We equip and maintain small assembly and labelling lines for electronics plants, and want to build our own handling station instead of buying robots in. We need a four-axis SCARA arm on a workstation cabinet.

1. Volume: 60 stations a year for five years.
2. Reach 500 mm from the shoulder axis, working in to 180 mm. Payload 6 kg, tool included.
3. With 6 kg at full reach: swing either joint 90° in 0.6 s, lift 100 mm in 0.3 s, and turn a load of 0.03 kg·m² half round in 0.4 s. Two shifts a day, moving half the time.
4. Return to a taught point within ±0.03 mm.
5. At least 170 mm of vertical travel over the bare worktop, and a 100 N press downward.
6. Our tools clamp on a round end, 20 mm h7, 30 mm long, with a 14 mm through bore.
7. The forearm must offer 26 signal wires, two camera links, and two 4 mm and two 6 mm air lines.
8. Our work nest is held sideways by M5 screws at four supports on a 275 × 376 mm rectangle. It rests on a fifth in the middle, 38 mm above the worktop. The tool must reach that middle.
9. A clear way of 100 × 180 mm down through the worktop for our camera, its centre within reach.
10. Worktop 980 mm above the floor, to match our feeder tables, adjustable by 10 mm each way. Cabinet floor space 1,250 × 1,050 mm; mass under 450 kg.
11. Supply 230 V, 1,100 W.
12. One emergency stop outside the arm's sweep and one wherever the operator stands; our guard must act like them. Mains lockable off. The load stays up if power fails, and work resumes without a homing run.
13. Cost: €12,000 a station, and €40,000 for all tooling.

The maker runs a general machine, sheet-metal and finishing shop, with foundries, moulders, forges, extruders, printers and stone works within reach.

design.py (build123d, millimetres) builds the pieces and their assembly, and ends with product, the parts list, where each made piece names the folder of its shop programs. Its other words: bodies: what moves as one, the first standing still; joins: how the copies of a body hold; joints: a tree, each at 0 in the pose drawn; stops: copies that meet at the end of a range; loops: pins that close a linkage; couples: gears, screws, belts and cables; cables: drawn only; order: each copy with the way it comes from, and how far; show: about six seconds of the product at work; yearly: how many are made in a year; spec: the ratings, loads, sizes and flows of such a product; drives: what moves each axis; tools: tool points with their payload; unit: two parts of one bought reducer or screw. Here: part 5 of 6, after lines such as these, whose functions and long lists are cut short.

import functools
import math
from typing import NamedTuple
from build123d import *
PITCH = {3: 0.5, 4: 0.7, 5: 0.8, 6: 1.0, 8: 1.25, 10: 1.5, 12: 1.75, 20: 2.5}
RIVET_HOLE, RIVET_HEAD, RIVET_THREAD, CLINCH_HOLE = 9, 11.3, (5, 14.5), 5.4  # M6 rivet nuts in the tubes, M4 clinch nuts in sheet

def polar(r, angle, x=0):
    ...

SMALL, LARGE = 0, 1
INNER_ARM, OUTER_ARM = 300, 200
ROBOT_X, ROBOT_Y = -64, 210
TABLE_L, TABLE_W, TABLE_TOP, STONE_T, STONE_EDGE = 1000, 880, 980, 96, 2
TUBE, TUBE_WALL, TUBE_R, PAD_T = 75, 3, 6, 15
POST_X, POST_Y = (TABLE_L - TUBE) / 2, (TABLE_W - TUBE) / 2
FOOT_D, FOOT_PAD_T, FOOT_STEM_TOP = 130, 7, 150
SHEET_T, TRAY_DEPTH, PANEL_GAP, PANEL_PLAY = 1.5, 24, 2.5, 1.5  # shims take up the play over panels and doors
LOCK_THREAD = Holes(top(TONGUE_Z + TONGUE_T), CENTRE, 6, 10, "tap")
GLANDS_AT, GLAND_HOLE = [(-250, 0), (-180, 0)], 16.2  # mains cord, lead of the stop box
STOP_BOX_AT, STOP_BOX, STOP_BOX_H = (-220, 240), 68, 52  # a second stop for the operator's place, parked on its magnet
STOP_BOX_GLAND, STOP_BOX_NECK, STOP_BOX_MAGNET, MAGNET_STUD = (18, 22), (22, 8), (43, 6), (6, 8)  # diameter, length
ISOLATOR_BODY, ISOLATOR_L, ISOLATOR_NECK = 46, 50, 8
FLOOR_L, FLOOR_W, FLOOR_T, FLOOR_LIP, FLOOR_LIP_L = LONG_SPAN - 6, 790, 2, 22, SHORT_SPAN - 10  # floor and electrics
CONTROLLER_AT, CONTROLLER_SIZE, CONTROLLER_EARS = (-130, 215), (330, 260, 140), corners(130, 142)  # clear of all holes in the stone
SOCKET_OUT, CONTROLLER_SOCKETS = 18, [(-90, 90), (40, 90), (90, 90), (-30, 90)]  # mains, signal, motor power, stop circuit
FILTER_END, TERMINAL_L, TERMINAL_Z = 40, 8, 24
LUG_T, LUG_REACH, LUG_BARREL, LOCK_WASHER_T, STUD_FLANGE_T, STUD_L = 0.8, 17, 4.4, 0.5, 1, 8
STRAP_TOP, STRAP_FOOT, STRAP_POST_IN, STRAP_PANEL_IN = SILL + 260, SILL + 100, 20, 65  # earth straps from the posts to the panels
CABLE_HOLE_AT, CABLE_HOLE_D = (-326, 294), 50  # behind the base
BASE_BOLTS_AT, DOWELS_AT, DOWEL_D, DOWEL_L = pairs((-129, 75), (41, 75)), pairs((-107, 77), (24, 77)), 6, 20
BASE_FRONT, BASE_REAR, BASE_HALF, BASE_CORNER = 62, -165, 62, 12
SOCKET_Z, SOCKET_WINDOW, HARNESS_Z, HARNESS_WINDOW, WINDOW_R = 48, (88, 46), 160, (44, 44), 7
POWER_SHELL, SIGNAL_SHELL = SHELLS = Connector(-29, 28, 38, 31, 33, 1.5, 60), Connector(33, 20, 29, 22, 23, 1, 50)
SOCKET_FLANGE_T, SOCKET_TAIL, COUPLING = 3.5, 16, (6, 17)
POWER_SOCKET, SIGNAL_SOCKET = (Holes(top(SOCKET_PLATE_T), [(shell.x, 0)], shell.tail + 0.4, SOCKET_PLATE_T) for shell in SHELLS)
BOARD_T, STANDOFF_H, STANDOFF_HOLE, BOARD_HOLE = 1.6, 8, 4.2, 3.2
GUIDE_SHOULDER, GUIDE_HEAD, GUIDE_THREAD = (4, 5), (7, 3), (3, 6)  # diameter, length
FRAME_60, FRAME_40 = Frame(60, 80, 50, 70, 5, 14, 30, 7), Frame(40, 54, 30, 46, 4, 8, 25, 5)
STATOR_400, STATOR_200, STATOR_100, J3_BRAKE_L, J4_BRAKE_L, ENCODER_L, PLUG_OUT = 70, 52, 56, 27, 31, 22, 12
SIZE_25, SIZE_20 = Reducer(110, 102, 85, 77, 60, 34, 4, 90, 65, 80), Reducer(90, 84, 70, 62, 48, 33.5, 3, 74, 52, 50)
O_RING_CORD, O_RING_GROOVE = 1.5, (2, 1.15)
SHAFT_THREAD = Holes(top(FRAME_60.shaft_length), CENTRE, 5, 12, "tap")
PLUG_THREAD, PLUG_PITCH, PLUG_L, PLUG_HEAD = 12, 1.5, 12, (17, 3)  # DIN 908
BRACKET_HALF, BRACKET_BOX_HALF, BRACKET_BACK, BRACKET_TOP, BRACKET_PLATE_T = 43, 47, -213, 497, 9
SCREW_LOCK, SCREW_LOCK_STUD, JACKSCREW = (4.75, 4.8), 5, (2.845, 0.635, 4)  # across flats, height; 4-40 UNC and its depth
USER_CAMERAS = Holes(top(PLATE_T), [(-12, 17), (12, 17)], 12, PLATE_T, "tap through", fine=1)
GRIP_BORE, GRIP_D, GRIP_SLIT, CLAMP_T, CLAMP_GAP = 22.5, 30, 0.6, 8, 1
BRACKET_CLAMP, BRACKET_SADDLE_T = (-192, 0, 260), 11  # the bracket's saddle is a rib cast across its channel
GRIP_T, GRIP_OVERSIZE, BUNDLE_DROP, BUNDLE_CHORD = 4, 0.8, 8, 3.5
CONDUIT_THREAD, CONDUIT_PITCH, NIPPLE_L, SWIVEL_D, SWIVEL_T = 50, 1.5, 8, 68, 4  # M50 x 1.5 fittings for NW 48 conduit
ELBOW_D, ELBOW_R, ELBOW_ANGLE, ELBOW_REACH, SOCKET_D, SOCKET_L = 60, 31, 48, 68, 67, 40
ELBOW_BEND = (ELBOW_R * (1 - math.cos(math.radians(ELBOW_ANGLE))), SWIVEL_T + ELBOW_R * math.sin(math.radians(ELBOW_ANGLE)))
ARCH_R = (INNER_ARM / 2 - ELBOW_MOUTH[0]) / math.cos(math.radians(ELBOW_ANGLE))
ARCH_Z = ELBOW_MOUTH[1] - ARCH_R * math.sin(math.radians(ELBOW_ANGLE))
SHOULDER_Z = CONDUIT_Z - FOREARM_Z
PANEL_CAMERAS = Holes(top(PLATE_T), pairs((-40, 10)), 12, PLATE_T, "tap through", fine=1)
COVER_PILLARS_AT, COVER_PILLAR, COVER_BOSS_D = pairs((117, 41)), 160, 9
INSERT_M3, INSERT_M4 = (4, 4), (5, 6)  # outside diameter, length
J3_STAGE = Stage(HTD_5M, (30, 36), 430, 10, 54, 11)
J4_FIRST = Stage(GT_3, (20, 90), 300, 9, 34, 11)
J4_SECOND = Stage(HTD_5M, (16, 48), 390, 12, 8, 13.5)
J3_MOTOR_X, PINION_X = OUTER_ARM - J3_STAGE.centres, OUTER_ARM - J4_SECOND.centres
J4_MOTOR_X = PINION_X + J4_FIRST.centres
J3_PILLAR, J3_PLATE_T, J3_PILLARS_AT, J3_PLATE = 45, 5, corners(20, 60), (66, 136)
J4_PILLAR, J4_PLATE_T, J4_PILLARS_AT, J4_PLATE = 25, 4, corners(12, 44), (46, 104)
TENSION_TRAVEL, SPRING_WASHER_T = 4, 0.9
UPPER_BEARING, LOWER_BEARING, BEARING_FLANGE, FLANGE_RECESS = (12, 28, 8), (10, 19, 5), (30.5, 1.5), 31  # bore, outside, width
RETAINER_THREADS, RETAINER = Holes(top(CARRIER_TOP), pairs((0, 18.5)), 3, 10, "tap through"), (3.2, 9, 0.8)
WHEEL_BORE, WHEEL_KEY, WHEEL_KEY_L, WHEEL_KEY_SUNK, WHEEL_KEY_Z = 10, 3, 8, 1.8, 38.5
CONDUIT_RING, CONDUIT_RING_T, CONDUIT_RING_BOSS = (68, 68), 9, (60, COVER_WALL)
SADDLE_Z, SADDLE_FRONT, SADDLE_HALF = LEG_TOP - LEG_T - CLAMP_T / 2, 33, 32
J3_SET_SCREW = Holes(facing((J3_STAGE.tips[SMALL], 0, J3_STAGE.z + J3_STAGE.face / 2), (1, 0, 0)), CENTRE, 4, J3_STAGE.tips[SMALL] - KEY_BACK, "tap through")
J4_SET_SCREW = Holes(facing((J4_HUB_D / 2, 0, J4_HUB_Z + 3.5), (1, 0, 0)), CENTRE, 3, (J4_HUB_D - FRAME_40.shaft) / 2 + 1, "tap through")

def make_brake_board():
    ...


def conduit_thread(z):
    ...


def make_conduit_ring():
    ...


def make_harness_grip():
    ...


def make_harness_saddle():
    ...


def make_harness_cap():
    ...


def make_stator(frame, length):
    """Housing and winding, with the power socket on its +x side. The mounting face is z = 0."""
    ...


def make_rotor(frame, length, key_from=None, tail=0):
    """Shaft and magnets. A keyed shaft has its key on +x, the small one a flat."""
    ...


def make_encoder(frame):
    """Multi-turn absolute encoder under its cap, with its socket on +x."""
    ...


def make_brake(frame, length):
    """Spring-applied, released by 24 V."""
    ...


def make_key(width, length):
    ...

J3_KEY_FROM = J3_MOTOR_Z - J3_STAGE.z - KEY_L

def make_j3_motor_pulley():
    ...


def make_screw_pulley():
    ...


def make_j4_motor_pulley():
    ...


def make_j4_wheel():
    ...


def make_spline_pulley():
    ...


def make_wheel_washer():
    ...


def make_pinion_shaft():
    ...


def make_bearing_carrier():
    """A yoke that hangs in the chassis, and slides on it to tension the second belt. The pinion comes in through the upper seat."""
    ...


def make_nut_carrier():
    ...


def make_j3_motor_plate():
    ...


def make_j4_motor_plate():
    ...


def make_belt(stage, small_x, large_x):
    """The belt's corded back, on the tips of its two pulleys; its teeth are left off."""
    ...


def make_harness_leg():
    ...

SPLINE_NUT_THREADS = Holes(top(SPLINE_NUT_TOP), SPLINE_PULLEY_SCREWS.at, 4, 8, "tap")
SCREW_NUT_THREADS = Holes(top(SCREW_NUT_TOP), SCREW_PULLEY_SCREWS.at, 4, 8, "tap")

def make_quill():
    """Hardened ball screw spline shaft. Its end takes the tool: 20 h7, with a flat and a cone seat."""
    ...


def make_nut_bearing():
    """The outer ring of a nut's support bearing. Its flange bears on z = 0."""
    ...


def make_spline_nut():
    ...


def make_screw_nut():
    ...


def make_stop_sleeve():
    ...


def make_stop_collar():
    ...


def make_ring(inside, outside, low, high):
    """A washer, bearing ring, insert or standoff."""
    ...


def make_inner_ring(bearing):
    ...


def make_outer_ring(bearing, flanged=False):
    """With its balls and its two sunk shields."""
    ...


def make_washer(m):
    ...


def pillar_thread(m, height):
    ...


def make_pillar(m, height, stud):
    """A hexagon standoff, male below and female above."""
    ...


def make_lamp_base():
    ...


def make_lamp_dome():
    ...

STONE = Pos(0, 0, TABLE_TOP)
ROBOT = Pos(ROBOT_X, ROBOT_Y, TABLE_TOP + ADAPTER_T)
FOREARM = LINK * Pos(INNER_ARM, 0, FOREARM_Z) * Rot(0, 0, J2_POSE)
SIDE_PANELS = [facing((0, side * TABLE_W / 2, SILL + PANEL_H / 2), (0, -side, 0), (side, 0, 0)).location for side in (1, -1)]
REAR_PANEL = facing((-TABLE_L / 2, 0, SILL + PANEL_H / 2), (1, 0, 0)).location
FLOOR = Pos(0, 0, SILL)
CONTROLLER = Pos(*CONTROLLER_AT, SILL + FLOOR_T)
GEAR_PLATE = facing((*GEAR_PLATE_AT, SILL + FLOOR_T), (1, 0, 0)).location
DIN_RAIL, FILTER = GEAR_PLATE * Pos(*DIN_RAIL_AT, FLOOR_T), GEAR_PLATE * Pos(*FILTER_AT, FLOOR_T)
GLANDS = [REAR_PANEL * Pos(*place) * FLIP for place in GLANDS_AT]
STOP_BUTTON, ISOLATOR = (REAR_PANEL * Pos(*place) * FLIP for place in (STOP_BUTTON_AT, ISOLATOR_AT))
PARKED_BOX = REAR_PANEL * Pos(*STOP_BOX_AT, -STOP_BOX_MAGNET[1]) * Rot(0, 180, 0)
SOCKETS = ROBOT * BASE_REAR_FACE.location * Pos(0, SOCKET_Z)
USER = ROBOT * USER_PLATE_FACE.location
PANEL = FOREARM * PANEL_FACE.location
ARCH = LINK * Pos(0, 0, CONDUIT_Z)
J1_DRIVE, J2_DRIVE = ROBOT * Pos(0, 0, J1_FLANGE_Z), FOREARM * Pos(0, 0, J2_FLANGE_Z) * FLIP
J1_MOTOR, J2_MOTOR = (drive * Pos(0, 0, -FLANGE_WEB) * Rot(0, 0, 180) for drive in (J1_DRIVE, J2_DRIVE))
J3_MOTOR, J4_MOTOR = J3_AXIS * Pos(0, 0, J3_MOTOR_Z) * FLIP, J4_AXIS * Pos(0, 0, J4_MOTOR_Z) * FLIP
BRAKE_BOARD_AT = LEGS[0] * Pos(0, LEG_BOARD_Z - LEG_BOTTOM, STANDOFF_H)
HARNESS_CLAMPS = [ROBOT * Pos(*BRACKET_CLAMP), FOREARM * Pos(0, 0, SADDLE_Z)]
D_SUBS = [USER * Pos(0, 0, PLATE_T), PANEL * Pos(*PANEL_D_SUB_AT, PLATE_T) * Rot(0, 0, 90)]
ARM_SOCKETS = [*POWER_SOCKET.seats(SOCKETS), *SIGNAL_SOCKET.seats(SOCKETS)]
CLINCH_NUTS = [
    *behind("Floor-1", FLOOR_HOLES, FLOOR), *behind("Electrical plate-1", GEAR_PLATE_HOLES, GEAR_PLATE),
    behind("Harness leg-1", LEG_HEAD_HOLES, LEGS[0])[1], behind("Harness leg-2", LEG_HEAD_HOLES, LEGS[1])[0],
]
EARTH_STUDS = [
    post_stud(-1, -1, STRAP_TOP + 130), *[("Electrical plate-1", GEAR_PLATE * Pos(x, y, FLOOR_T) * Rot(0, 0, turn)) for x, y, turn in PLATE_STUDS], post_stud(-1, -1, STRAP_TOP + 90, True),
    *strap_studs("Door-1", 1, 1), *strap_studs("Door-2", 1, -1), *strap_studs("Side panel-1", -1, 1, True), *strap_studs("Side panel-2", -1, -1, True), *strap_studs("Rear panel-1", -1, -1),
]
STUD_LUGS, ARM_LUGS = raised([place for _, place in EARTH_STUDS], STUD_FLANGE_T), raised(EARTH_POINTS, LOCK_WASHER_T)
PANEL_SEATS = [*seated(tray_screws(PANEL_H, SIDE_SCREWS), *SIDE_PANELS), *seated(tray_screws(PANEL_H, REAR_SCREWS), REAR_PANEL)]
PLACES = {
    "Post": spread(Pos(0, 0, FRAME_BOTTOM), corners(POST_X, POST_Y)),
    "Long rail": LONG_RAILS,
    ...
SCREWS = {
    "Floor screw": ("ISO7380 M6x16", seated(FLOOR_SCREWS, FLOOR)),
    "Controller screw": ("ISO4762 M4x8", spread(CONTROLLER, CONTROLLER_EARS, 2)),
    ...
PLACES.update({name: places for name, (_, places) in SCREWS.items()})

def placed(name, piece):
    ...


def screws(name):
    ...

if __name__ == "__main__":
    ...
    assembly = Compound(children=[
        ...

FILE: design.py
        *placed("Lamp base", make_lamp_base()),  # Lamp base
        *placed("Lamp dome", make_lamp_dome()),  # Lamp dome
        *placed("Harness leg", make_harness_leg()),  # Harness leg
        *placed("Brake board standoff", make_ring(3, STANDOFF_HOLE, 0, STANDOFF_H)),  # Brake board standoff
        *placed("Brake board", make_brake_board()),  # Brake board
        *placed("Conduit ring", make_conduit_ring()),  # Conduit ring
        *placed("Harness saddle", make_harness_saddle()),  # Harness saddle
        *placed("Harness grip", make_harness_grip()),  # Harness grip
        *placed("Harness cap", make_harness_cap()),  # Harness cap
        *placed("J3 pillar", make_pillar(5, J3_PILLAR, 9)),  # J3 pillar
        *placed("J3 motor plate", make_j3_motor_plate()),  # J3 motor plate
        *placed("J3 plate washer", make_washer(5)),  # J3 plate washer
        *placed("J3 motor", make_stator(FRAME_60, STATOR_200)),  # J3 motor
        *placed("J3 rotor", make_rotor(FRAME_60, STATOR_200, J3_KEY_FROM, J3_BRAKE_L)),  # J3 rotor
        *placed("J3 brake", make_brake(FRAME_60, J3_BRAKE_L)),  # J3 brake
        *placed("J3 encoder", make_encoder(FRAME_60)),  # J3 encoder
        *placed("J3 motor pulley", make_j3_motor_pulley()),  # J3 motor pulley
        *placed("J3 belt", make_belt(J3_STAGE, J3_MOTOR_X, OUTER_ARM)),  # J3 belt
        *placed("Screw pulley", make_screw_pulley()),  # Screw pulley
        *placed("J4 pillar", make_pillar(4, J4_PILLAR, 7)),  # J4 pillar
        *placed("J4 motor plate", make_j4_motor_plate()),  # J4 motor plate
        *placed("J4 plate washer", make_washer(4)),  # J4 plate washer
        *placed("J4 motor", make_stator(FRAME_40, STATOR_100)),  # J4 motor
        *placed("J4 motor washer", make_ring(4.1, 7.6, 0, SPRING_WASHER_T)),  # J4 motor washer
        *placed("J4 rotor", make_rotor(FRAME_40, STATOR_100, tail=J4_BRAKE_L)),  # J4 rotor
        *placed("J4 brake", make_brake(FRAME_40, J4_BRAKE_L)),  # J4 brake
        *placed("J4 encoder", make_encoder(FRAME_40)),  # J4 encoder
        *placed("J4 motor pulley", make_j4_motor_pulley()),  # J4 motor pulley
        *placed("J4 first belt", make_belt(J4_FIRST, J4_MOTOR_X, PINION_X)),  # J4 first belt
        *placed("J4 wheel", make_j4_wheel()),  # J4 wheel
        *placed("Pinion shaft", make_pinion_shaft()),  # Pinion shaft
        *placed("Wheel key", make_key(WHEEL_KEY, WHEEL_KEY_L)),  # Wheel key
        *placed("Wheel washer", make_wheel_washer()),  # Wheel washer
        *placed("Bearing carrier", make_bearing_carrier()),  # Bearing carrier
        *placed("Carrier washer", make_washer(4)),  # Carrier washer
        *placed("Upper inner ring", make_inner_ring(UPPER_BEARING)),  # Upper inner ring
        *placed("Upper outer ring", make_outer_ring(UPPER_BEARING, flanged=True)),  # Upper outer ring
        *placed("Lower inner ring", make_inner_ring(LOWER_BEARING)),  # Lower inner ring
        *placed("Lower outer ring", make_outer_ring(LOWER_BEARING)),  # Lower outer ring
        *placed("Retainer washer", make_ring(*RETAINER[:2], 0, RETAINER[2])),  # Retainer washer
        *placed("J4 second belt", make_belt(J4_SECOND, PINION_X, OUTER_ARM)),  # J4 second belt
        *placed("Spline pulley", make_spline_pulley()),  # Spline pulley
        *placed("Spline nut", make_spline_nut()),  # Spline nut
        *placed("Spline nut bearing", make_nut_bearing()),  # Spline nut bearing
        *placed("Nut carrier", make_nut_carrier()),  # Nut carrier
        *placed("Screw nut", make_screw_nut()),  # Screw nut
        *placed("Screw nut bearing", make_nut_bearing()),  # Screw nut bearing
        *placed("Quill", make_quill()),  # Quill
        *placed("Stop sleeve", make_stop_sleeve()),  # Stop sleeve
        *placed("Stop collar", make_stop_collar()),  # Stop collar
        *screws("Floor screw"),  # Floor screw
        *screws("Controller screw"),  # Controller screw
        *screws("Electrical plate screw"),  # Electrical plate screw
        *screws("Switchgear screw"),  # Switchgear screw
        *screws("Earth screw"),  # Earth screw
        *screws("Panel screw"),  # Panel screw
        *screws("Hinge screw"),  # Hinge screw
        *screws("Latch screw"),  # Latch screw
        *screws("Stone bolt"),  # Stone bolt
        *screws("Fixture foot screw"),  # Fixture foot screw
        *screws("Fixture seat screw"),  # Fixture seat screw
        *screws("Fixture post screw"),  # Fixture post screw
        *screws("Fixture set screw"),  # Fixture set screw
        *screws("Fixture angle screw"),  # Fixture angle screw
        *screws("Centre block screw"),  # Centre block screw
        *screws("Centre pin screw"),  # Centre pin screw
        *screws("Adapter bolt"),  # Adapter bolt
        *screws("Base bolt"),  # Base bolt
        *screws("Top plate screw"),  # Top plate screw
        *screws("Socket plate screw"),  # Socket plate screw
        *screws("Socket flange screw"),  # Socket flange screw
        *screws("Hatch screw"),  # Hatch screw
        *screws("Battery board screw"),  # Battery board screw
        *screws("J1 stop screw"),  # J1 stop screw
        *screws("J1 stop bolt"),  # J1 stop bolt
        *screws("J2 stop bolt"),  # J2 stop bolt
        *screws("Bracket screw"),  # Bracket screw
        *screws("Bracket cover screw"),  # Bracket cover screw
        *screws("User plate screw"),  # User plate screw
        *screws("Head plate screw"),  # Head plate screw
        *screws("J1 flange screw"),  # J1 flange screw
        *screws("J1 motor screw"),  # J1 motor screw
        *screws("J1 ring screw"),  # J1 ring screw
        *screws("J1 output screw"),  # J1 output screw
        *screws("Generator screw"),  # Generator screw
        *screws("J2 flange screw"),  # J2 flange screw
        *screws("J2 motor screw"),  # J2 motor screw
        *screws("J2 ring screw"),  # J2 ring screw
        *screws("J2 output screw"),  # J2 output screw
        *screws("Joint cap screw"),  # Joint cap screw
        *screws("End cap screw"),  # End cap screw
        *screws("Cover screw"),  # Cover screw
        *screws("Skirt screw"),  # Skirt screw
        *screws("Nose cover screw"),  # Nose cover screw
        *screws("User panel screw"),  # User panel screw
        *screws("Rear cover screw"),  # Rear cover screw
        *screws("Leg screw"),  # Leg screw
        *screws("Brake board screw"),  # Brake board screw
        *screws("Conduit ring screw"),  # Conduit ring screw
        *screws("Saddle screw"),  # Saddle screw
        *screws("Harness cap screw"),  # Harness cap screw
        *screws("J3 plate screw"),  # J3 plate screw
        *screws("J3 motor screw"),  # J3 motor screw
        *screws("J3 set screw"),  # J3 set screw
        *screws("J4 plate screw"),  # J4 plate screw
        *screws("J4 motor screw"),  # J4 motor screw
        *screws("J4 set screw"),  # J4 set screw
        *screws("Wheel screw"),  # Wheel screw
        *screws("Carrier screw"),  # Carrier screw
        *screws("Retainer screw"),  # Retainer screw
        *screws("Spline flange screw"),  # Spline flange screw
        *screws("Spline pulley screw"),  # Spline pulley screw
        *screws("Nut carrier screw"),  # Nut carrier screw
        *screws("Nut flange screw"),  # Nut flange screw
        *screws("Screw pulley screw"),  # Screw pulley screw
        *screws("Collar screw"),  # Collar screw
    ])

# ---------------------------------------------------------------- the product

ALUMINIUM, CAST, STEEL, SHEET, STAINLESS = "aluminium 6061-T6", "aluminium A356", "mild steel S235", "steel DC01", "stainless steel 303"
CABINET_WHITE, COVER_WHITE, ARM_GREY, LINK_GREY = "#e6e7e4 paint", "#f0ede8 paint", "#9aa4ae paint", "#a9b6c1 paint"


def made(material, finish, *names):
    return {name: {"folder": name.lower().replace(" ", "_"), "material": material, "finish": finish} for name in names}


def bought(what, finish, material, threads=(), **grams):
    """The pieces of one bought part or unit, with the mass of each."""
    return {name.replace("_", " "): {"bought": what, "finish": finish, "material": material, "grams": mass, **({"threads": list(threads)} if threads else {})} for name, mass in grams.items()}


def standard(what, *names):
    return {name: {"bought": what} for name in names}


def thread(d, pitch, z0, z1, male=True):
    return {"male": male, "d": d, "pitch": pitch, "from": [0, 0, z0], "to": [0, 0, z1]}


def motor(joint, what, stator, rotor, shaft_threads=()):
    return {
        **bought(what, "#2b2d30 paint", "aluminium", **{f"{joint}_motor": stator}),
        **bought(what, "steel", "steel", shaft_threads, **{f"{joint}_rotor": rotor}),
        **bought(what, "black plastic", "plastic", **{f"{joint}_encoder": 70}),
    }


def reducer(joint, what, unit, fixed, output, generator):
    return {
        **bought(what, "steel", "steel", **{f"{joint}_flexspline": fixed, f"{joint}_wave_generator": generator}),
        **bought(what, "steel", "steel", unit.output_threads.threads(), **{f"{joint}_circular_spline": output}),
        **standard(f"ORING {unit.flange_o_ring}x{O_RING_CORD}", f"{joint} flange O-ring"),
        **standard(f"ORING {unit.link_o_ring}x{O_RING_CORD}", f"{joint} link O-ring"),
    }


def connector(kind, what, shell, socket_grams, plug_grams):
    d, pitch = shell.coupling, shell.coupling_pitch
    return {
        **bought(f"keyed {kind.lower()} flange socket {what}", "nickel", "zinc", [thread(d, pitch, *COUPLING)], **{f"{kind}_socket": socket_grams}),
        **bought(f"keyed {kind.lower()} cable plug {what}", "nickel", "zinc", [thread(d, pitch, *COUPLING, False)], **{f"{kind}_plug": plug_grams}),
    }


J3_SERVO = "AC servo motor 60 mm 230 V 200 W 0.64 Nm with 1.3 Nm holding brake 24 V and absolute encoder"
J4_SERVO = "AC servo motor 40 mm 230 V 100 W 0.32 Nm with 0.32 Nm holding brake 24 V and absolute encoder"
LATCH, MAIN_SWITCH = "flush cabinet latch 54 x 134 with key and quarter-turn tongue", "rotary isolator switch 22 mm, two-pole 230 V 20 A, lockable, with terminal shroud"
SECOND_STOP = "emergency stop box with holding magnet, two normally closed contacts 24 V 2 A, on a spiral lead that stretches to 4 m"
BALL_SCREW, BALL_SPLINE = "rotary-nut ball screw 20 x 20 C5 on hollow spline shaft 419 long", "rotary ball spline nut 20 with support bearing"
CONDUIT_SET, FOOT_UNIT, LAMP = "corrugated conduit NW 48 with two 45 degree swivel elbows M50", "levelling foot M20 x 130 with rubber pad", "dome indicator lamp, yellow LED 24 V 0.5 W"
# Buttons, isolator and breaker are drawn without their travel
PIECES = {
    **made(STEEL, CABINET_WHITE, "Post", "Long rail", "Short rail", "Mullion", "Stone pad", "Foot plate"),
    **made(SHEET, CABINET_WHITE, "Side panel", "Rear panel", "Door"),
    **made("galvanised steel DX51D", "zinc steel", "Floor", "Electrical plate", "Harness leg"),
    **made("brass C360", "brass", "Hinge bush"),
    **made(STAINLESS, "stainless steel", "Small insert", "Large insert", "Lifting insert", "Dowel bush", "Fixture post", "Fixture collar", "Stop collar"),
    "Black fixture collar": made(STAINLESS, "blackened steel", "Fixture collar")["Fixture collar"],  # blackened after the same steps as the bright ones
    **made("acetal (POM)", "black plastic", "Fixture bush"),
    **made(ALUMINIUM, "aluminium", "Fixture foot", "Fixture seat", "Fixture angle", "Centre foot", "Adapter plate", "Socket plate", "User plate", "User panel", "Conduit ring", "Bearing carrier", "Nut carrier"),
    **made(ALUMINIUM, "aluminium", "Screw pulley", "Spline pulley", "Harness saddle", "Harness cap"),
    **made(ALUMINIUM, "#1b1b1d anodised aluminium", "Centre block", "Centre pin", "J1 flange", "J2 flange"),
    **made(CAST, ARM_GREY, "Base housing"),
    **made(CAST, "#aeb5ba paint", "Bracket"),
    **made(CAST, "aluminium", "Chassis"),
    **made(ALUMINIUM, ARM_GREY, "Top plate"),
    **made(ALUMINIUM, "#c3c7ca paint", "Head plate"),
    **made("aluminium 6063-T6", LINK_GREY, "Inner link"),
    **made(SHEET, "#c3c7ca paint", "Battery hatch"),
    **made(STEEL, "zinc steel", "J1 stop", "J2 stop", "J3 motor plate", "J4 motor plate", "J1 clamp ring", "J2 clamp ring", "Wheel washer"),
    **made("steel C45", "blackened steel", "Pinion shaft", "Stop sleeve"),
    **made("rubber NBR", "black rubber", "Base grip", "Harness grip"),
    **made("rubber NBR", "black rubber", "J1 buffer", "J2 buffer"),
    **made("ABS", "#f0ede8 plastic", "Forearm cover"),
    **made("PA12", COVER_WHITE, "Rear cover", "Nose cover", "Joint cap", "End cap"),
    **made("PA12", "#b3182b paint", "Bracket cover"),
    **made("FR4", "green", "Battery board", "Brake board"),
    **bought("granite surface plate 1000 x 880 x 96, grade 1, cored to order", "#47474a stone", "granite", Granite=238000),
    **bought("blanking plug 50", "#4a4a4c plastic", "plastic", Stone_plug=11),
    **bought("cable grommet 50", "black rubber", "rubber EPDM", Cable_grommet=10),
    **bought(FOOT_UNIT, "stainless steel", "steel", [thread(20, 2.5, 64, FOOT_STEM_TOP)], Levelling_foot=2200),
    **bought(FOOT_UNIT, "#8a4a38 rubber", "rubber", Foot_pad=110),
    **bought(LATCH, "chrome", "zinc", Handle=230),
    **bought(LATCH, "chrome", "zinc", LOCK_THREAD.threads(), Latch_barrel=25),
    **bought(LATCH, "zinc steel", "steel", Latch_tongue=22),
    **bought("four-axis robot controller 230 V 1100 W with safe stop 1, dynamic brakes, 24 V 3 A supply and a brake release output that is live only while J3 and J4 are shorted", "#3a3d42 paint", "steel", Controller=8000),
    **bought("DIN rail 35 x 7.5 x 130", "zinc steel", "steel", DIN_rail=48),
    **bought("two-pole circuit breaker 230 V C10 A", "light grey plastic", "plastic", Breaker=220),
    **bought("mains filter 250 V 10 A", "tin", "steel", Mains_filter=270),
    **bought("mains filter 250 V 10 A", "grey plastic", "plastic", Filter_terminal=10),
    **bought("earth ring lug M4, 1.5 to 2.5 mm2", "tin", "copper", Earth_lug=1),
    **bought("toothed lock washer DIN 6797 A M4", "zinc steel", "steel", Earth_lock_washer=0.1),
    **bought(f"earth weld stud M4 x {STUD_L} with 8 mm flange", "copper", "steel", [thread(4, 0.7, STUD_FLANGE_T, STUD_L)], Earth_stud=1),
    **standard("ISO10511 M4", "Earth nut"),
    **standard("CLINCH M4", "Clinch nut"),
    **bought("countersunk rivet nut M6, grip 1.5 to 4", "zinc steel", "steel", [thread(6, 1, -RIVET_THREAD[0], -RIVET_THREAD[1], False)], Rivet_nut=4.5),
    **bought("shim rings DIN 988 6 x 12, stacked to suit", "steel", "steel", Panel_shim=1, Hinge_shim=1),
    **bought("spring washer DIN 127 B M4", "zinc steel", "steel", J4_motor_washer=0.2),
    **standard("GLAND M16", "Gland"),
    **bought("gland lock nut M16 x 1.5", "grey plastic", "plastic", [thread(16, 1.5, 0, 5, False)], Gland_nut=2),
    **bought("emergency stop button 22 mm, two normally closed contacts 24 V 2 A", "#c8201e plastic", "plastic", [thread(22, 1, 0, -14)], Stop_button=45),
    **bought("panel nut M22 x 1", "black plastic", "plastic", [thread(22, 1, 0, 5, False)], Stop_button_nut=2),
    **bought(SECOND_STOP, "black rubber", "neodymium magnet", [thread(MAGNET_STUD[0], 1, 0, MAGNET_STUD[1])], Stop_box_magnet=30),
    **bought(SECOND_STOP, "#e8c412 plastic", "plastic", [thread(MAGNET_STUD[0], 1, 0, MAGNET_STUD[1] + 1, False), thread(STOP_BOX_NECK[0], 1, STOP_BOX_H, STOP_BOX_H - STOP_BOX_NECK[1] - 1, False)], Stop_box=180),
    **bought(SECOND_STOP, "#c8201e plastic", "plastic", [thread(STOP_BOX_NECK[0], 1, 0, -STOP_BOX_NECK[1])], Stop_box_button=25),
    **bought(MAIN_SWITCH, "grey plastic", "plastic", [thread(22, 1, 0, ISOLATOR_NECK)], Isolator=110),
    **bought(MAIN_SWITCH, "#c8201e plastic", "plastic", [thread(22, 1, 0, ISOLATOR_NECK, False)], Isolator_handle=25),
    **standard("ISO4032 M20", "Foot nut"),
    **standard(f"ISO2338 {DOWEL_D}x{DOWEL_L}", "Dowel"),
    **bought("socket shoulder screw 4 x 5, M3", "blackened steel", "steel", [thread(GUIDE_THREAD[0], PITCH[GUIDE_THREAD[0]], 0, -GUIDE_THREAD[1])], J2_stop_screw=1.6),
    **standard("ISO7089 M12", "Stone washer"),
    **standard("ISO7089 M8", "Base washer"),
    **standard("ISO7089 M5", "Generator washer", "J3 plate washer"),
    **standard("ISO7089 M4", "J4 plate washer", "Carrier washer"),
    **bought("large washer ISO 7093 M3", "zinc steel", "steel", Retainer_washer=0.4),
    **bought("screw plug DIN 908 M12 x 1.5 with captive seal", "zinc steel", "steel", [thread(PLUG_THREAD, PLUG_PITCH, 0, -PLUG_L)], Grease_plug=12),
    **standard(f"INSERT M4x{INSERT_M4[1]}", "Cover insert"),
    **standard(f"INSERT M3x{INSERT_M3[1]}", "Panel insert"),
    **standard(f"STANDOFF M3x{STANDOFF_H}", "Battery standoff", "Brake board standoff"),
    **bought("flanged ball bearing F6001-2Z, 12 x 28 x 8", "steel", "bearing steel", Upper_inner_ring=7, Upper_outer_ring=16),
    **standard("BEARING 6800", "Lower inner ring", "Lower outer ring"),
    **bought(f"hexagon standoff M4 x {COVER_PILLAR}", "aluminium", "aluminium", [thread(4, 0.7, 0, -INSERT_M4[1]), *pillar_thread(4, COVER_PILLAR).threads()], Cover_pillar=18),
    **bought(f"hexagon standoff M5 x {J3_PILLAR}", "zinc steel", "steel", [thread(5, 0.8, 0, -9), *pillar_thread(5, J3_PILLAR).threads()], J3_pillar=19),
    **bought(f"hexagon standoff M4 x {J4_PILLAR}", "zinc steel", "steel", [thread(4, 0.7, 0, -7), *pillar_thread(4, J4_PILLAR).threads()], J4_pillar=9),
    **bought("parallel key DIN 6885 A 5 x 5 x 12", "steel", "steel", Motor_key=2),
    **bought("parallel key DIN 6885 A 3 x 3 x 8", "steel", "steel", Wheel_key=0.5),
    **bought("shaft seal 14 x 24 x 6 NBR", "black rubber", "rubber NBR", Shaft_seal=3),
    **motor("J1", "AC servo motor 60 mm 230 V 400 W 1.27 Nm with absolute encoder, shoulder", 800, 330, SHAFT_THREAD.threads()),
    **motor("J2", "AC servo motor 60 mm 230 V 400 W 1.27 Nm with absolute encoder, elbow", 800, 330, SHAFT_THREAD.threads()),
    **motor("J3", J3_SERVO, 530, 240, SHAFT_THREAD.threads()),
    **bought(J3_SERVO, "#2b2d30 paint", "steel", J3_brake=360),
    **motor("J4", J4_SERVO, 290, 110),

    **bought(J4_SERVO, "#2b2d30 paint", "steel", J4_brake=170),
    **reducer("J1", "strain wave reducer size 25, 80:1, with crossed roller bearing", SIZE_25, 560, 480, 160),
    **reducer("J2", "strain wave reducer size 20, 50:1, with crossed roller bearing", SIZE_20, 380, 320, 110),
    **bought(BALL_SCREW, "steel", "bearing steel", Quill=490, Screw_nut_bearing=140),
    **bought(BALL_SCREW, "steel", "bearing steel", SCREW_NUT_THREADS.threads(), Screw_nut=250),
    **bought(BALL_SPLINE, "steel", "bearing steel", Spline_nut_bearing=140),
    **bought(BALL_SPLINE, "steel", "bearing steel", SPLINE_NUT_THREADS.threads(), Spline_nut=190),
    **bought(f"timing belt HTD {J3_STAGE.length}-5M-{J3_STAGE.width}", "black rubber", "rubber CR", J3_belt=17),
    **bought(f"timing belt {J4_FIRST.length}-3GT-{J4_FIRST.width}", "black rubber", "rubber CR", J4_first_belt=7),
    **bought(f"high-power timing belt HTD {J4_SECOND.length}-5M-{J4_SECOND.width}", "black rubber", "rubber CR", J4_second_belt=19),
    **bought(f"flanged timing pulley HTD 5M, {J3_STAGE.teeth[SMALL]} teeth, bore 14 with keyway", "aluminium", "aluminium", J3_SET_SCREW.threads(), J3_motor_pulley=52),
    **bought(f"flanged timing pulley 3GT, {J4_FIRST.teeth[SMALL]} teeth, bore 8", "aluminium", "aluminium", J4_SET_SCREW.threads(), J4_motor_pulley=11),
    **bought(f"webbed timing pulley 3GT, {J4_FIRST.teeth[LARGE]} teeth, bore 10 with keyway", "aluminium", "aluminium", J4_wheel=77),
    **bought(CONDUIT_SET, "black plastic", "PA6", Conduit=70, Elbow=110),
    **bought(CONDUIT_SET, "black plastic", "PA6", [thread(CONDUIT_THREAD, CONDUIT_PITCH, 0, -NIPPLE_L)], Swivel=15),
    **connector("Power", "33 mm, 19 poles, 600 V 13 A, earth contact first", POWER_SHELL, 95, 150),
    **connector("Signal", "23 mm, 19 poles, 60 V 3 A", SIGNAL_SHELL, 45, 75),
    **bought("D-sub socket, 26 poles", "nickel", "steel", **{"D-sub": 9}),
    **bought("D-sub screw lock, 4-40 UNC on an M3 stud", "nickel", "brass", [thread(3, 0.5, 0, -SCREW_LOCK_STUD), thread(*JACKSCREW[:2], SCREW_LOCK[1], SCREW_LOCK[1] - JACKSCREW[2], False)], Screw_lock=1),
    **bought("M12 X-coded camera socket with cap", "black plastic", "zinc", [thread(12, 1, 0, -9)], Camera_socket=12),
    **bought("push-in bulkhead air fitting 4 mm, M9 x 0.75", "nickel", "brass", [thread(9, 0.75, 0, -9)], Air_fitting_4=6),
    **bought("push-in bulkhead air fitting 6 mm, M11 x 0.75", "#3c3c3e plastic", "brass", [thread(11, 0.75, 0, -9)], Air_fitting_6=9),
    **bought("brake release push button 24 V 2 A", "black plastic", "plastic", [thread(12, 1, 0, -9)], Brake_button=7),
    **bought(LAMP, "black plastic", "plastic", [thread(20, 1, 0, -12)], Lamp_base=12),
    **bought(LAMP, "#f0cf0a plastic", "PC", Lamp_dome=5),
    **{name: {"bought": size} for name, (size, _) in SCREWS.items()},
}
PIECES["Rivet nut"]["set"] = True
for name in ("Base bolt", "Top plate screw", "J1 stop screw", "Hatch screw", "Joint cap screw", "End cap screw", "User panel screw", "Collar screw", "Fixture foot screw", "Fixture seat screw", "Fixture angle screw", "Centre block screw"):
    PIECES[name]["finish"] = "zinc steel"
for name, holes in {"Head plate": conduit_thread(BRACKET_PLATE_T), "Conduit ring": conduit_thread(CONDUIT_RING_T + CONDUIT_RING_BOSS[1])}.items():
    PIECES[name]["threads"] = holes.threads()


def every(*names):
    """Copies by name: all of a piece, or one that is given with its number."""
    return [copy for name in names for copy in ([f"{name}-{k + 1}" for k in range(len(PLACES[name]))] if name in PLACES else [name])]


def some(name, first, last):
    return every(name)[first - 1 : last]


def point(frame, *at):
    return [round(v, 3) for v in (frame * Pos(*at)).position]


def way(frame, *along):
    return [round(v, 5) + 0.0 for v in (frame * Pos(*along)).position - frame.position]


def place_of(copy):
    name, _, number = copy.rpartition("-")
    return PLACES[name][int(number) - 1]


def hinge(name, on, moves, frame, **more):
    return {"name": name, "type": "hinge", "on": on, "moves": moves, "at": point(frame, 0, 0, 0), "axis": [0, 0, 1], **more}


def put(*names, along=(0, 0, 1), travel=80, **more):
    return {"put": every(*names), "from": list(along), "travel": travel, **more}


def drive_in(*names, travel=40, side=1):
    """Steps for copies that come in along their own z, those of one direction together."""
    ways = {}
    for copy in every(*names):
        ways.setdefault(tuple(way(place_of(copy), 0, 0, side)), []).append(copy)
    return [put(*copies, along=along, travel=travel) for along, copies in ways.items()]


def group(name, *steps):
    return {"group": name, "steps": list(steps)}


def joined(kind, names, others):
    firsts, seconds = every(*names), every(*others)
    return [[a, b, kind] for a, b in zip(firsts, seconds * len(firsts) if len(seconds) == 1 else seconds)]


def held(name, table):
    """The copies of a piece, each with the copy that holds it."""
    return [(copy, holder) for copy, (holder, _) in zip(every(name), table)]


def on(name, table, *holders):
    """The copies of a piece on those holders."""
    return [copy for copy, holder in held(name, table) if holder in every(*holders)]


def studs(*holders):
    return on("Earth stud", EARTH_STUDS, *holders)


def lugs(*holders):
    return [*on("Earth lug", EARTH_STUDS, *holders), *on("Earth nut", EARTH_STUDS, *holders)]


def clinch_nuts(*holders):
    return on("Clinch nut", CLINCH_NUTS, *holders)


def frame_welds():
    """MIG fillet and flare welds: rails to posts, the cross rail to the long rails, the mullion to the front rails, pads and foot plates to their tubes.
    Each tube's end is welded all round, so that the bead covers its sawn edge, and is dressed smooth before the frame is coated."""
    def near(names, others, reach):
        return [[a, b, "weld"] for a in every(*names) for b in every(*others) if all(abs(u - v) <= r for u, v, r in zip(place_of(a).position, place_of(b).position, reach))]

    return [
        *near(["Long rail"], ["Post"], (POST_X + 1, 1, 1000)),
        *near(some("Short rail", 1, 4), ["Post"], (1, POST_Y + 1, 1000)),
        *joined("weld", some("Long rail", 3, 4), ["Short rail-5"]),
        *joined("weld", ["Short rail-1", "Short rail-3"], ["Mullion"]),
        *near(["Stone pad", "Foot plate"], ["Post"], (1, 1, 1000)),
        *near(["Stone pad"], ["Long rail", "Short rail"], (1, 1, TUBE)),
    ]


UP, DOWN, FORWARD, BACK = (0, 0, 1), (0, 0, -1), (1, 0, 0), (-1, 0, 0)


def strain_wave_drive(joint, number, drive):
    """Seal and motor go into the flange from behind; key, O-ring and reducer from the front."""
    front, back = way(drive, 0, 0, 1), way(drive, 0, 0, -1)
    return [
        put(f"Shaft seal-{number}", along=back), put(f"{joint} motor", f"{joint} rotor", f"{joint} encoder", along=back), *drive_in(f"{joint} motor screw", travel=100),
        put(f"Motor key-{number}", along=way(place_of(f"Motor key-{number}"), 1, 0, 0), travel=60), put(f"{joint} flange O-ring", along=front),
        put(f"{joint} flexspline", f"{joint} circular spline", f"{joint} wave generator", along=front), *drive_in(f"{joint} ring screw"),
        *drive_in(f"Generator washer-{number}"), *drive_in(f"Generator screw-{number}"),
    ]


def fixture(k):
    collar = [[f"Fixture collar-{k}"], [f"Fixture collar-{k}"], ["Black fixture collar-1"], []][k - 1]
    return [
        group(
            f"fixture {k}", put(f"Fixture foot-{k}"), put(f"Fixture seat-{k}"), *drive_in(*some("Fixture seat screw", 4 * k - 3, 4 * k)), put(f"Fixture bush-{k}"), put(f"Fixture post-{k}"),
            *drive_in(f"Fixture post screw-{k}"), *([put(*collar), *drive_in(f"Fixture set screw-{k}")] if collar else []), put(f"Fixture angle-{k}"), *drive_in(f"Fixture angle screw-{k}"),
        ),
        put(f"@fixture {k}"),
    ]


def earthed(holder):
    """A sheet with its earth studs, lugs and nuts."""
    return [put(holder), *[step for name in ("Earth stud", "Earth lug", "Earth nut") for step in drive_in(*on(name, EARTH_STUDS, holder))]]


def panel(copy, *fittings):
    return [group(copy.lower(), *earthed(copy), *fittings), put(f"@{copy.lower()}", along=way(place_of(copy), 0, 0, -1))]


def door(k):
    bushes = some("Hinge bush", 2 * k - 1, 2 * k)
    return [
        group(f"door {k}", *earthed(f"Door-{k}"), put(f"Handle-{k}", f"Latch barrel-{k}", along=FORWARD), *drive_in(*bushes, side=-1)),
        put(f"@door {k}", along=FORWARD), put(f"Hinge shim-{k}", along=FORWARD),
        *[{"put": [screw], "path": [way(place_of(screw), 0, 0, 30), [-TUBE, 0, 0], [0, 0, 800]]} for screw in some("Hinge screw", 2 * k - 1, 2 * k)],
        *drive_in(f"Latch tongue-{k}"), *drive_in(f"Latch screw-{k}"),
    ]


def arm_earth(k):
    return [step for name in (f"Earth lock washer-{k}", f"Earth lug-{len(EARTH_STUDS) + k}", f"Earth screw-{k}") for step in drive_in(name)]


def harness_clamp(k):
    """The grip is wrapped round the bundle; grip and cap come from behind, the cap a little from below."""
    frame = HARNESS_CLAMPS[k - 1]
    cap = {"put": [f"Harness cap-{k}"], "path": [way(frame, -12, 0, 0), way(frame, -4, 0, -6), way(frame, -70, 0, 0)]}
    return [put(f"Harness grip-{k}", along=way(frame, -1, 0, 0)), cap, *drive_in(*some("Harness cap screw", 2 * k - 1, 2 * k), travel=60)]


def panel_screws():
    """The shims slide in from outside; the screws go in from inside, through the open top."""
    inward = [way(frame, 0, 0, TUBE) for frame in (*SIDE_PANELS, REAR_PANEL)]
    return [
        *[put(*some("Panel shim", 3 * k + 1, 3 * k + 3), along=[-v / TUBE + 0.0 for v in along], travel=40) for k, along in enumerate(inward)],
        *[{"put": some("Panel screw", 3 * k + 1, 3 * k + 3), "path": [way(PANEL_SEATS[3 * k], 0, 0, 30), inward[k // 2], [0, 0, 800]]} for k in range(2 * len(inward))],
    ]


def post_lugs():
    """The free ends of the earth straps, through the open top."""
    return [{"put": [copy], "path": [way(place_of(copy), 0, 0, 30), [round(-0.2 * v) for v in point(place_of(copy), 0, 0, 0)[:2]] + [0], [0, 0, 800]]} for copy in lugs("Post")]


# Screws of the drives, pulleys, collars, harness caps and cover pillars are set with medium thread locker.
# Torques in N m: reducers M3 2, M4 4; collars 3.5; wheel screw 3; stop bolts 45; M8 in the stone's inserts 10; stone bolts 15.
# Each endless belt is laid in just before its motor comes down, or into the yoke before the pinion, and is tensioned in the slots
# The pads are shimmed until the stone lies on all eight; the shims are left out
ORDER = [
    # Frame
    put("Post"), put("Long rail-1", "Long rail-3", along=(0, 1, 0)), put("Long rail-2", "Long rail-4", along=(0, -1, 0)),
    put("Short rail-1", "Short rail-3", along=FORWARD), put("Short rail-2", "Short rail-4", along=BACK), put("Short rail-5"), put("Mullion", along=FORWARD),
    put("Stone pad"), put("Foot plate", along=DOWN),
    *drive_in(*studs("Post")), *drive_in("Rivet nut"),
    *[step for k in range(1, 5) for step in (group(f"foot {k}", put(f"Levelling foot-{k}", f"Foot pad-{k}"), put(f"Foot nut-{k}")), put(f"@foot {k}", along=DOWN))],
    # Electrics, panels and doors
    group("floor", put("Floor"), *drive_in(*clinch_nuts("Floor"))), {"put": ["@floor"], "path": [[0, 0, 30], [0, -900, 0]]}, *drive_in("Floor screw"),
    {"put": every("Controller"), "path": [[0, 0, 60], [0, 700, 0]]}, *drive_in("Controller screw"),
    group(
        "switchgear", *earthed("Electrical plate-1"), *drive_in(*clinch_nuts("Electrical plate")),
        put("DIN rail", "Mains filter", "Filter terminal", along=FORWARD), *drive_in("Switchgear screw"), put("Breaker", along=FORWARD),
    ),
    put("@switchgear", travel=700), *drive_in("Electrical plate screw"), *door(1), *door(2),
    *panel("Side panel-1"), *panel("Side panel-2"),
    *panel("Rear panel-1", *drive_in("Gland", "Stop button"), *drive_in("Gland nut", "Stop button nut", travel=60), *drive_in("Isolator", side=-1), *drive_in("Isolator handle")),
    *panel_screws(), *post_lugs(), *drive_in("Stop box magnet", "Stop box", "Stop box button"),
    # Granite and fixtures
    group("stone", put("Granite"), *drive_in("Small insert", "Large insert", "Lifting insert", "Dowel bush", "Stone plug", "Cable grommet", travel=70)), put("@stone"),
    *drive_in("Stone washer", travel=60), *drive_in("Stone bolt", travel=120), *[step for k in range(1, 5) for step in fixture(k)],
    put("Centre foot"), *drive_in("Fixture foot screw"), put("Centre block"), *drive_in("Centre block screw"), put("Centre pin"), *drive_in("Centre pin screw"),
    put(*some("Dowel", 1, 2)), put("Adapter plate"), *drive_in("Adapter bolt"), put(*some("Dowel", 3, 4)),
    # Base and shoulder
    put("Base housing"), *drive_in("Base washer"), *drive_in("Base bolt"), put(*some("Dowel", 5, 6)), *arm_earth(1),
    group("rear sockets", put("Socket plate"), *drive_in(*some("Air fitting 4", 1, 2), *some("Air fitting 6", 1, 2)), *drive_in("Power socket", "Signal socket"), *drive_in("Socket flange screw")),
    put("@rear sockets", along=BACK), *drive_in("Socket plate screw"),
    group("shoulder drive", put("J1 flange"), put("Top plate", along=DOWN), *drive_in("J1 flange screw"), *strain_wave_drive("J1", 1, J1_DRIVE)),
    put("@shoulder drive", travel=120), *drive_in("Top plate screw"),
    put("J1 stop"), *drive_in("J1 stop screw"), put("J1 buffer"),
    group("battery", put("Battery hatch"), put("Battery standoff"), put("Battery board", along=DOWN), *drive_in("Battery board screw")), put("@battery"), *drive_in("Hatch screw"),
    # Inner link
    group("link", put("Inner link"), *drive_in("J1 stop bolt"), put("J2 stop"), *drive_in("J2 stop screw"), put("J2 buffer"), put("J1 link O-ring", along=DOWN), put("J2 link O-ring")),
    put("@link"), *drive_in("J1 clamp ring"), *drive_in("J1 output screw", "Grease plug-1"), *drive_in("Joint cap-1"), *drive_in(*some("Joint cap screw", 1, 4)), *drive_in("End cap"), *drive_in("End cap screw"),
    # Forearm
    group("elbow drive", put("J2 flange"), *strain_wave_drive("J2", 2, J2_DRIVE)),
    group("pinion", put("Pinion shaft"), put("Lower inner ring", "Lower outer ring", along=DOWN), put("Upper inner ring", "Upper outer ring")),
    group(
        "countershaft", put("Bearing carrier"), put("@pinion"), *drive_in("Retainer washer"), *drive_in("Retainer screw"),
        put("Wheel key", along=way(FOREARM, 1, 0, 0)), put("J4 wheel"), put("Wheel washer"), *drive_in("Wheel screw"),
    ),
    group(
        "roll motor", put("J4 motor plate"), put("J4 motor", "J4 rotor", "J4 brake", "J4 encoder"), *drive_in("J4 motor washer", travel=120), *drive_in("J4 motor screw", travel=120),
        put("J4 motor pulley", along=DOWN), *drive_in("J4 set screw"),
    ),
    group(
        "lift motor", put("J3 motor plate"), put("J3 motor", "J3 rotor", "J3 brake", "J3 encoder"), *drive_in("J3 motor screw", travel=110),
        put("Motor key-3", along=way(J3_MOTOR, 1, 0, 0)), put("J3 motor pulley", along=DOWN), *drive_in("J3 set screw"),
    ),
    group("board leg", put("Harness leg-1"), *drive_in(*clinch_nuts("Harness leg-1")), *drive_in("Brake board standoff", side=-1), *drive_in("Brake board"), *drive_in("Brake board screw")),
    group("plain leg", put("Harness leg-2"), *drive_in(*clinch_nuts("Harness leg-2"))),
    group(
        "panel", put("User panel"), *drive_in("D-sub-2", *some("Camera socket", 3, 4), *some("Air fitting 4", 3, 4), *some("Air fitting 6", 3, 4), "Brake button"),
        *drive_in(*some("Screw lock", 3, 4)), *drive_in("Lamp base", "Lamp dome"),
    ),
    group("cover", put("Forearm cover"), *drive_in("Cover insert", "Panel insert"), *drive_in("Cover pillar", travel=200)),
    group(
        "forearm", put("Chassis"), *drive_in("J2 stop bolt"), *arm_earth(2), put("@elbow drive", travel=120), *drive_in("J2 flange screw"),
        put("Spline nut", "Spline nut bearing"), *drive_in("Spline flange screw"), put("Stop sleeve", along=DOWN), put("Spline pulley"), *drive_in("Spline pulley screw"),
        put("@countershaft"), {"put": every("J4 second belt"), "in_place": "wound"}, *drive_in("Carrier washer"), *drive_in("Carrier screw"),
        put("Nut carrier"), *drive_in("Nut carrier screw"), put("Quill", "Screw nut", "Screw nut bearing", travel=200), *drive_in("Nut flange screw"),
        put("Screw pulley", travel=260), *drive_in("Screw pulley screw"),
        put("J4 pillar", "J3 pillar"), put("@roll motor"), {"put": every("J4 first belt"), "in_place": "wound"}, *drive_in("J4 plate washer"), *drive_in("J4 plate screw"),
        put("@lift motor"), {"put": every("J3 belt"), "in_place": "wound"}, *drive_in("J3 plate washer"), *drive_in("J3 plate screw"),
        put("@board leg", travel=200), put("@plain leg", travel=200), *drive_in("Leg screw"), put("Conduit ring"), *drive_in("Conduit ring screw"),
        put("Harness saddle", along=way(FOREARM, 1, 0, 0), travel=50), *drive_in("Saddle screw"),
        put("Nose cover", along=DOWN, travel=140), *drive_in("Nose cover screw"), put("Stop collar-1", along=DOWN), put("Stop collar-2"), *drive_in("Collar screw"),
    ),
    put("@forearm"), *drive_in("J2 clamp ring"), *drive_in("J2 output screw", "Grease plug-2"), *drive_in("Joint cap-2"), *drive_in(*some("Joint cap screw", 5, 8)),
    # Bracket and harness
    group("user sockets", put("User plate"), *drive_in("D-sub-1", *some("Camera socket", 1, 2)), *drive_in(*some("Screw lock", 1, 2))),
    group("bracket", put("Bracket"), put("@user sockets", along=way(USER, 0, 0, 1)), *drive_in("User plate screw"), put("Head plate"), *drive_in("Head plate screw")),
    *drive_in("Base grip"), put("@bracket", along=BACK, travel=300), *drive_in("Bracket screw", travel=70), put("Swivel", "Elbow", "Conduit"), *harness_clamp(1), *harness_clamp(2),
    put("Bracket cover", along=BACK, travel=120), *drive_in("Bracket cover screw"), *drive_in("Power plug", "Signal plug"),
    # Covers: they go on, and come off, with the harness plugged in and both collars on the quill
    put("@cover", travel=370), *drive_in("Cover screw"), *drive_in("Skirt screw"), put("Rear cover", along=way(FOREARM, -1, 0, 0), travel=60), *drive_in("Rear cover screw"),
    put("@panel", along=way(PANEL, 0, 0, 1)), *drive_in("User panel screw"),  # wired, it passes edgewise through its opening; here from above
]

BLACK, GREY, ORANGE, GREEN, BLUE, EARTH = "black rubber", "#77797c rubber", "#d9701e rubber", "#2f7d46 rubber", "#3f78c4 plastic", "#a9c23a plastic"


def at(frame, place, along, body="station"):
    return [body, point(frame, *place), way(frame, *Vector(*along).normalized())]


def inside(place, along, frame=FOREARM):
    return at(frame, place, along, "forearm")


def cable(d, finish, *through):
    return {"d": d, "finish": finish, "through": list(through)}


def harness(d, finish, lane, start, *end, from_base=True):
    """A line from the base to the forearm. Its lane is its place in the bundle: across, and off the centre line."""
    socket_x, socket_z = (a + b for a, b in zip(ELBOW_BEND, polar(ELBOW_REACH - SOCKET_L, 90 - ELBOW_ANGLE)))
    bracket = [(BASE_REAR + GRIP_T / 2, HARNESS_Z - BUNDLE_DROP, 180), (-195.5, 186, 90), (*BRACKET_CLAMP[::2], 90), (-194, 355, 90), (-172, 396, 32), (-92, 447, 30), (-35, 463, 10), (0, BRACKET_TOP + 5, 90)]
    arch = [(socket_x, socket_z, 90 - ELBOW_ANGLE), (INNER_ARM / 2, ARCH_Z + ARCH_R, 0), (INNER_ARM - socket_x, socket_z, ELBOW_ANGLE - 90)]
    stations = [*[("station", ROBOT, *row) for row in bracket[not from_base :]], *[("conduit", ARCH, *row) for row in arch], *[("forearm", FOREARM, 0, z, -90) for z in (SHOULDER_Z - NIPPLE_L, SADDLE_Z - CLAMP_T / 2)]]
    through = []
    for body, frame, x, z, rise in stations:
        (ahead, up), (off_x, off_z) = polar(1, rise), polar(lane[1], rise + 90)
        through.append(at(frame, (x + off_x, lane[0], z + off_z), (ahead, 0, up), body))
    turn = [at(ROBOT, (-104, (start[1][1] - ROBOT_Y + lane[0]) / 2, 100), UP)] * from_base
    return cable(d, finish, start, *turn, *through, *end)


def tail(holes, k, frame, depth=9, aside=(0, 0), along=DOWN, body="station"):
    """The inner end of a socket or fitting."""
    return at(holes.seats(frame)[k], (*aside, -depth), along, body)


def pin(socket, angle):
    return tail(socket, 0, SOCKETS, SOCKET_TAIL, polar(0.3 * socket.d, angle))


def panel_tail(holes, k, along, depth=9):
    return tail(holes, k, PANEL, depth, along=along, body="forearm")


def socket(k, along, out=0, up=0):
    """A socket of the controller, or a place so far out from it and up."""
    y, z = CONTROLLER_SOCKETS[k]
    return at(CONTROLLER, (CONTROLLER_SIZE[0] / 2 + SOCKET_OUT + out, y, z + up), along)


def through_stone(x, y):
    hole = STONE * Pos(CABLE_HOLE_AT[0] + x, CABLE_HOLE_AT[1] + y)
    return at(hole, (0, 0, -STONE_T - 10), UP), at(hole, (0, 0, 8), (-0.15, -0.3, 1))


def arm_cable(d, finish, k, x, y):
    return cable(d, finish, socket(2 - k, FORWARD), socket(2 - k, UP, 70, 70), socket(2 - k, (-1, 0, 0.4), -60, 200), *through_stone(x, y), at(ARM_SOCKETS[k], (0, 0, SHELLS[k].plug_length), DOWN))


def from_lug(k):
    return at(STUD_LUGS[k], LUG_MOUTH, FORWARD)


def into_lug(k, body="station"):
    return at(STUD_LUGS[k], LUG_MOUTH, BACK, body)


def strap(k, body="station", loop=30):
    """From a post's stud to the next stud, with a loop of slack."""
    return cable(3.8, EARTH, from_lug(k), at(STUD_LUGS[k], ((STRAP_TOP - STRAP_FOOT) / 2, 0, loop), (1, 0, 0.3)), into_lug(k + 1, body))


GEAR_UP, GEAR_DOWN = (0, 1, 0), (0, -1, 0)
CORD_END, FEED_END = at(REAR_PANEL, (GLANDS_AT[0][0] - 15, 45, 90), GEAR_UP), at(GEAR_PLATE, (-40, 60, 45), GEAR_UP)
LUG_MOUTH, ISOLATOR_BACK, POLES = (LUG_REACH, 0, LUG_BARREL / 2), -SHEET_T - ISOLATOR_L, ((-9, "#6b4226 plastic"), (9, BLUE))
BATTERY_PLUG_AT, BRAKE_PLUGS_AT = (13, 0), {"supply": (-14, 8), "J3 brake": (-1, 8), "J4 brake": (-1, 17), "panel": (14, 8)}
BRAKE_PLUGS = {name: BRAKE_BOARD_AT * Pos(*place, BOARD_T + 7) for name, place in BRAKE_PLUGS_AT.items()}
# Rails
#   230 V 5 A: cord 3 x 1.5, lockable isolator, two-pole breaker C10, filter, controller. The cord ends under the isolator's shroud,
#     so with the isolator locked off every other terminal is dead. All terminals are finger-safe, behind locked doors.
#   Earth: the cord's core has a stud of its own on the post beside the isolator. A lead runs from that post to the electrical plate, and from
#     there to filter and controller and to the arm's base; straps from the frame to each door and panel; a core of the harness to the
#     forearm. The studs are masked from the coat.
#   325 V DC, inside the controller: four servo drives of 2.8, 2.8, 1.6 and 0.9 A, three times that at peak. The two contacts of the stop
#     button, each in series with one of the stop box, run by a grey cable to the controller's safe stop inputs: the drives brake all four
#     axes to rest, both holding brakes close, and the torque is cut (stop category 1). If the mains fail, relays short the windings;
#     those of J3 and J4 are shorted whenever the torque is cut.
#     The guard that the user sets round the arm's sweep is wired to the same inputs; both stops and the isolator stay outside it.
#   24 V 3 A from the controller: the J3 and J4 brakes (0.3 and 0.26 A, on its brake relay) and the lamp (20 mA, on the
#     motors-on output, so that it burns only while the drives are live). 5 V from each drive: its encoder (0.1 A).
#   3.6 V from the lithium cell on the battery board: the four encoders' turn counters, through the signal socket.
# Lines
#   Power cable (18 x 0.75) and signal cable (9 pairs) run from the controller through the granite to the two sockets of the base.
#   J1 to J4 motor: drives 1 to 4, power socket, orange leads 4 x 0.5. J1 to J4 encoder: signal socket, green leads.
#   Brakes and lamp: power socket, black lead 4 x 0.25 (brakes, 0 V, button, lamp), brake board. The release button feeds both brakes from
#     its own core, which gets 24 V only through force-guided contacts, in series, of the relays that short the windings of J3 and J4.
#   The user's 26 cores and two camera lines start under the bracket, and the four air lines at the base; all end at the user panel.
CABLES = [
    cable(8.6, BLACK, at(Pos(), (-760, -330, 4.3), FORWARD), at(Pos(), (-600, -255, 250), UP), at(GLANDS[0], (0, 0, 25), DOWN), at(GLANDS[0], (0, 0, -12), DOWN), CORD_END),
    cable(3.2, EARTH, CORD_END, at(REAR_PANEL, (-300, 85, 85), BACK), at(REAR_PANEL, (-342, 50, 65), BACK), into_lug(0)),
    cable(3.2, EARTH, from_lug(1), at(FILTER, (-21, -FILTER_END, 8), GEAR_UP)),
    cable(3.8, EARTH, from_lug(2), at(GEAR_PLATE, (-150, 110, -25), (0, -0.6, -1)), at(GEAR_PLATE, (-155, 2, -250), DOWN), at(GEAR_PLATE, (-160, 2, -470), DOWN), at(GEAR_PLATE, (-170, 230, -570), (0, 1, -0.3)), into_lug(4)),
    cable(3.8, EARTH, from_lug(3), at(CONTROLLER, (150, -70, 380), (-1, 0.6, 0.4)), *through_stone(11, 8), at(ARM_LUGS[0], LUG_MOUTH, BACK)),
    strap(5, "right door", 110),
    strap(7, "left door", 110),
    *[strap(k) for k in (9, 11, 13)],
    *[cable(3.2, colour, CORD_END, at(ISOLATOR, (x, 12, ISOLATOR_BACK), UP)) for x, colour in POLES],
    cable(
        7, BLACK, at(ISOLATOR, (0, -12, ISOLATOR_BACK), DOWN), at(ISOLATOR, (-10, 150, -150), (0, 1, 0)),
        at(GEAR_PLATE, (-140, 4.5, -440), UP), at(GEAR_PLATE, (-145, 6, -15), UP), at(GEAR_PLATE, (-85, 20, 45), FORWARD), FEED_END,
    ),
    *[cable(3.2, colour, FEED_END, at(DIN_RAIL, (x, -41, 30), GEAR_UP)) for x, colour in POLES],
    *[cable(3.2, colour, at(DIN_RAIL, (x, 41, 30), GEAR_UP), at(DIN_RAIL, (55, 80 - x, 28), FORWARD), at(FILTER, (-x, FILTER_END + TERMINAL_L, TERMINAL_Z), GEAR_DOWN)) for x, colour in POLES],
    cable(8.6, BLACK, at(FILTER, (4, -FILTER_END - TERMINAL_L, TERMINAL_Z), GEAR_DOWN), at(GEAR_PLATE, (130, 35, 26), FORWARD), socket(0, BACK)),
    cable(
        6, GREY, at(STOP_BUTTON, (-5, 0, -38), DOWN), at(STOP_BUTTON, (30, 200, -190), (0, 1, 0)), at(FLOOR, (-200, -180, FLOOR_T + 3), (1, 0.7, 0)), at(FLOOR, (60, 0, FLOOR_T + 3), (1, 0.7, 0)),
        socket(3, (-0.5, 1, 0.3), 70, -10), socket(3, BACK),
    ),
    # The stop box's spiral lead hangs in a loop, and is drawn without its coils
    cable(
        8, GREY, at(PARKED_BOX, (0, -STOP_BOX / 2 - STOP_BOX_GLAND[1], STOP_BOX_H / 2), (0, -1, 0)), at(REAR_PANEL, (-215, -180, -30), GEAR_DOWN), at(REAR_PANEL, (-170, -240, -45), FORWARD),
        at(REAR_PANEL, (-140, -110, -80), GEAR_UP), at(GLANDS[1], (0, 0, 25), DOWN), at(GLANDS[1], (0, 0, -12), DOWN), at(REAR_PANEL, (-220, 140, 100), (-0.4, 1, 0)), at(STOP_BUTTON, (4, 0, -38), UP),
    ),
    arm_cable(12, ORANGE, 0, -10, 5),
    arm_cable(10, GREEN, 1, -3, -8),
    cable(6, ORANGE, pin(POWER_SOCKET, 270), at(ROBOT, (-90, 24, 105), (0.2, 0, 1)), at(J1_MOTOR, (FRAME_60.size / 2 + PLUG_OUT, 0, 9 - STATOR_400), BACK)),
    cable(5, GREEN, pin(SIGNAL_SOCKET, 270), at(ROBOT, (-85, -14, 95), (0.2, 0, 1)), at(J1_MOTOR, (FRAME_60.size / 2 + PLUG_OUT - 2, 0, -11 - STATOR_400), BACK)),
    cable(3, BLACK, pin(SIGNAL_SOCKET, 340), at(ROBOT, (-80, -42, 36), FORWARD), at(ROBOT, (-30, -44, 75), UP), at(ROBOT, (-85, -38, 125), (-1, 0, 0.4)), at(PLACES["Battery board"][0], (*BATTERY_PLUG_AT, BOARD_T + 7), DOWN)),
    harness(6, ORANGE, (-2, -8.6), pin(POWER_SOCKET, 20), inside((-28, -18, 125), (-0.3, -0.2, -1)), inside((-38, -32, 76), DOWN), inside((-37, -9, 48), (0, 1, -0.2))),
    harness(5, GREEN, (1.9, -4.7), pin(SIGNAL_SOCKET, 90), inside((-24, 0, 140), (-0.25, 0, -1)), inside((-35, 0, 74.5), DOWN)),
    harness(6, ORANGE, (7.4, -4.9), pin(POWER_SOCKET, 160), inside((12, 16, 166), (1, 0.6, -0.7)), inside((42, 34, 150), (0.3, 0.4, -1)), inside((J3_MOTOR_X - 9, 37, 115), (1, 0, -0.7))),
    harness(5, GREEN, (3.4, 0.1), pin(SIGNAL_SOCKET, 155), inside((22, 14, 164), (1, 0.7, -0.2)), inside((J3_MOTOR_X - 8, 34, 162), (1, 0.2, 0))),
    harness(5, ORANGE, (-8.2, -4.5), pin(POWER_SOCKET, 215), inside((24, -20, 164), (1, -0.5, -0.5)), inside((68, -43, 140), (1, 0, -0.5)), inside((108, -29, 114), (1, 0.3, -0.7)), inside((J4_MOTOR_X - 9, -27, 98), (1, 0, -0.4))),
    harness(5, GREEN, (-3.3, -3.3), pin(SIGNAL_SOCKET, 25), inside((24, -16, 171), (1, -0.5, -0.4)), inside((68, -38, 156), (1, 0, -0.2)), inside((108, -28, 151), (1, 0.2, -0.1)), inside((J4_MOTOR_X - 8, -26, 149), FORWARD)),
    harness(4, BLACK, (4.3, -8.8), pin(POWER_SOCKET, 90), inside((-11, 2, 158), DOWN), inside((0, 0, 0), DOWN, BRAKE_PLUGS["supply"])),
    harness(3, EARTH, (-6.4, -8.1), pin(POWER_SOCKET, 320), inside((-34, -22, 130), (-0.4, -0.3, -1)), inside((-30, -52, 72), (0.7, -0.4, -1)), inside((-8, -62, 42), DOWN), inside(LUG_MOUTH, BACK, ARM_LUGS[1])),
    harness(7, GREY, (0, 8.4), at(D_SUBS[0], (0, 0, -9), (0, 0.9, -1)), inside((30, 0, 173), FORWARD), inside((50, 0, 180), (1, 0, 0.45)), inside((0, 0, -9), (0, -1, 0.7), D_SUBS[1]), from_base=False),
    *[
        harness(6, "#2aa198 rubber", (6.2 * side, 6.3), tail(USER_CAMERAS, k, USER, along=(0, 0.9, -1)), inside((27, 8 * side, 175), (1, 0.1 * side, 0)), panel_tail(PANEL_CAMERAS, k, (0.6, 0.1 * side, 1)), from_base=False)
        for k, side in enumerate((1, -1))
    ],
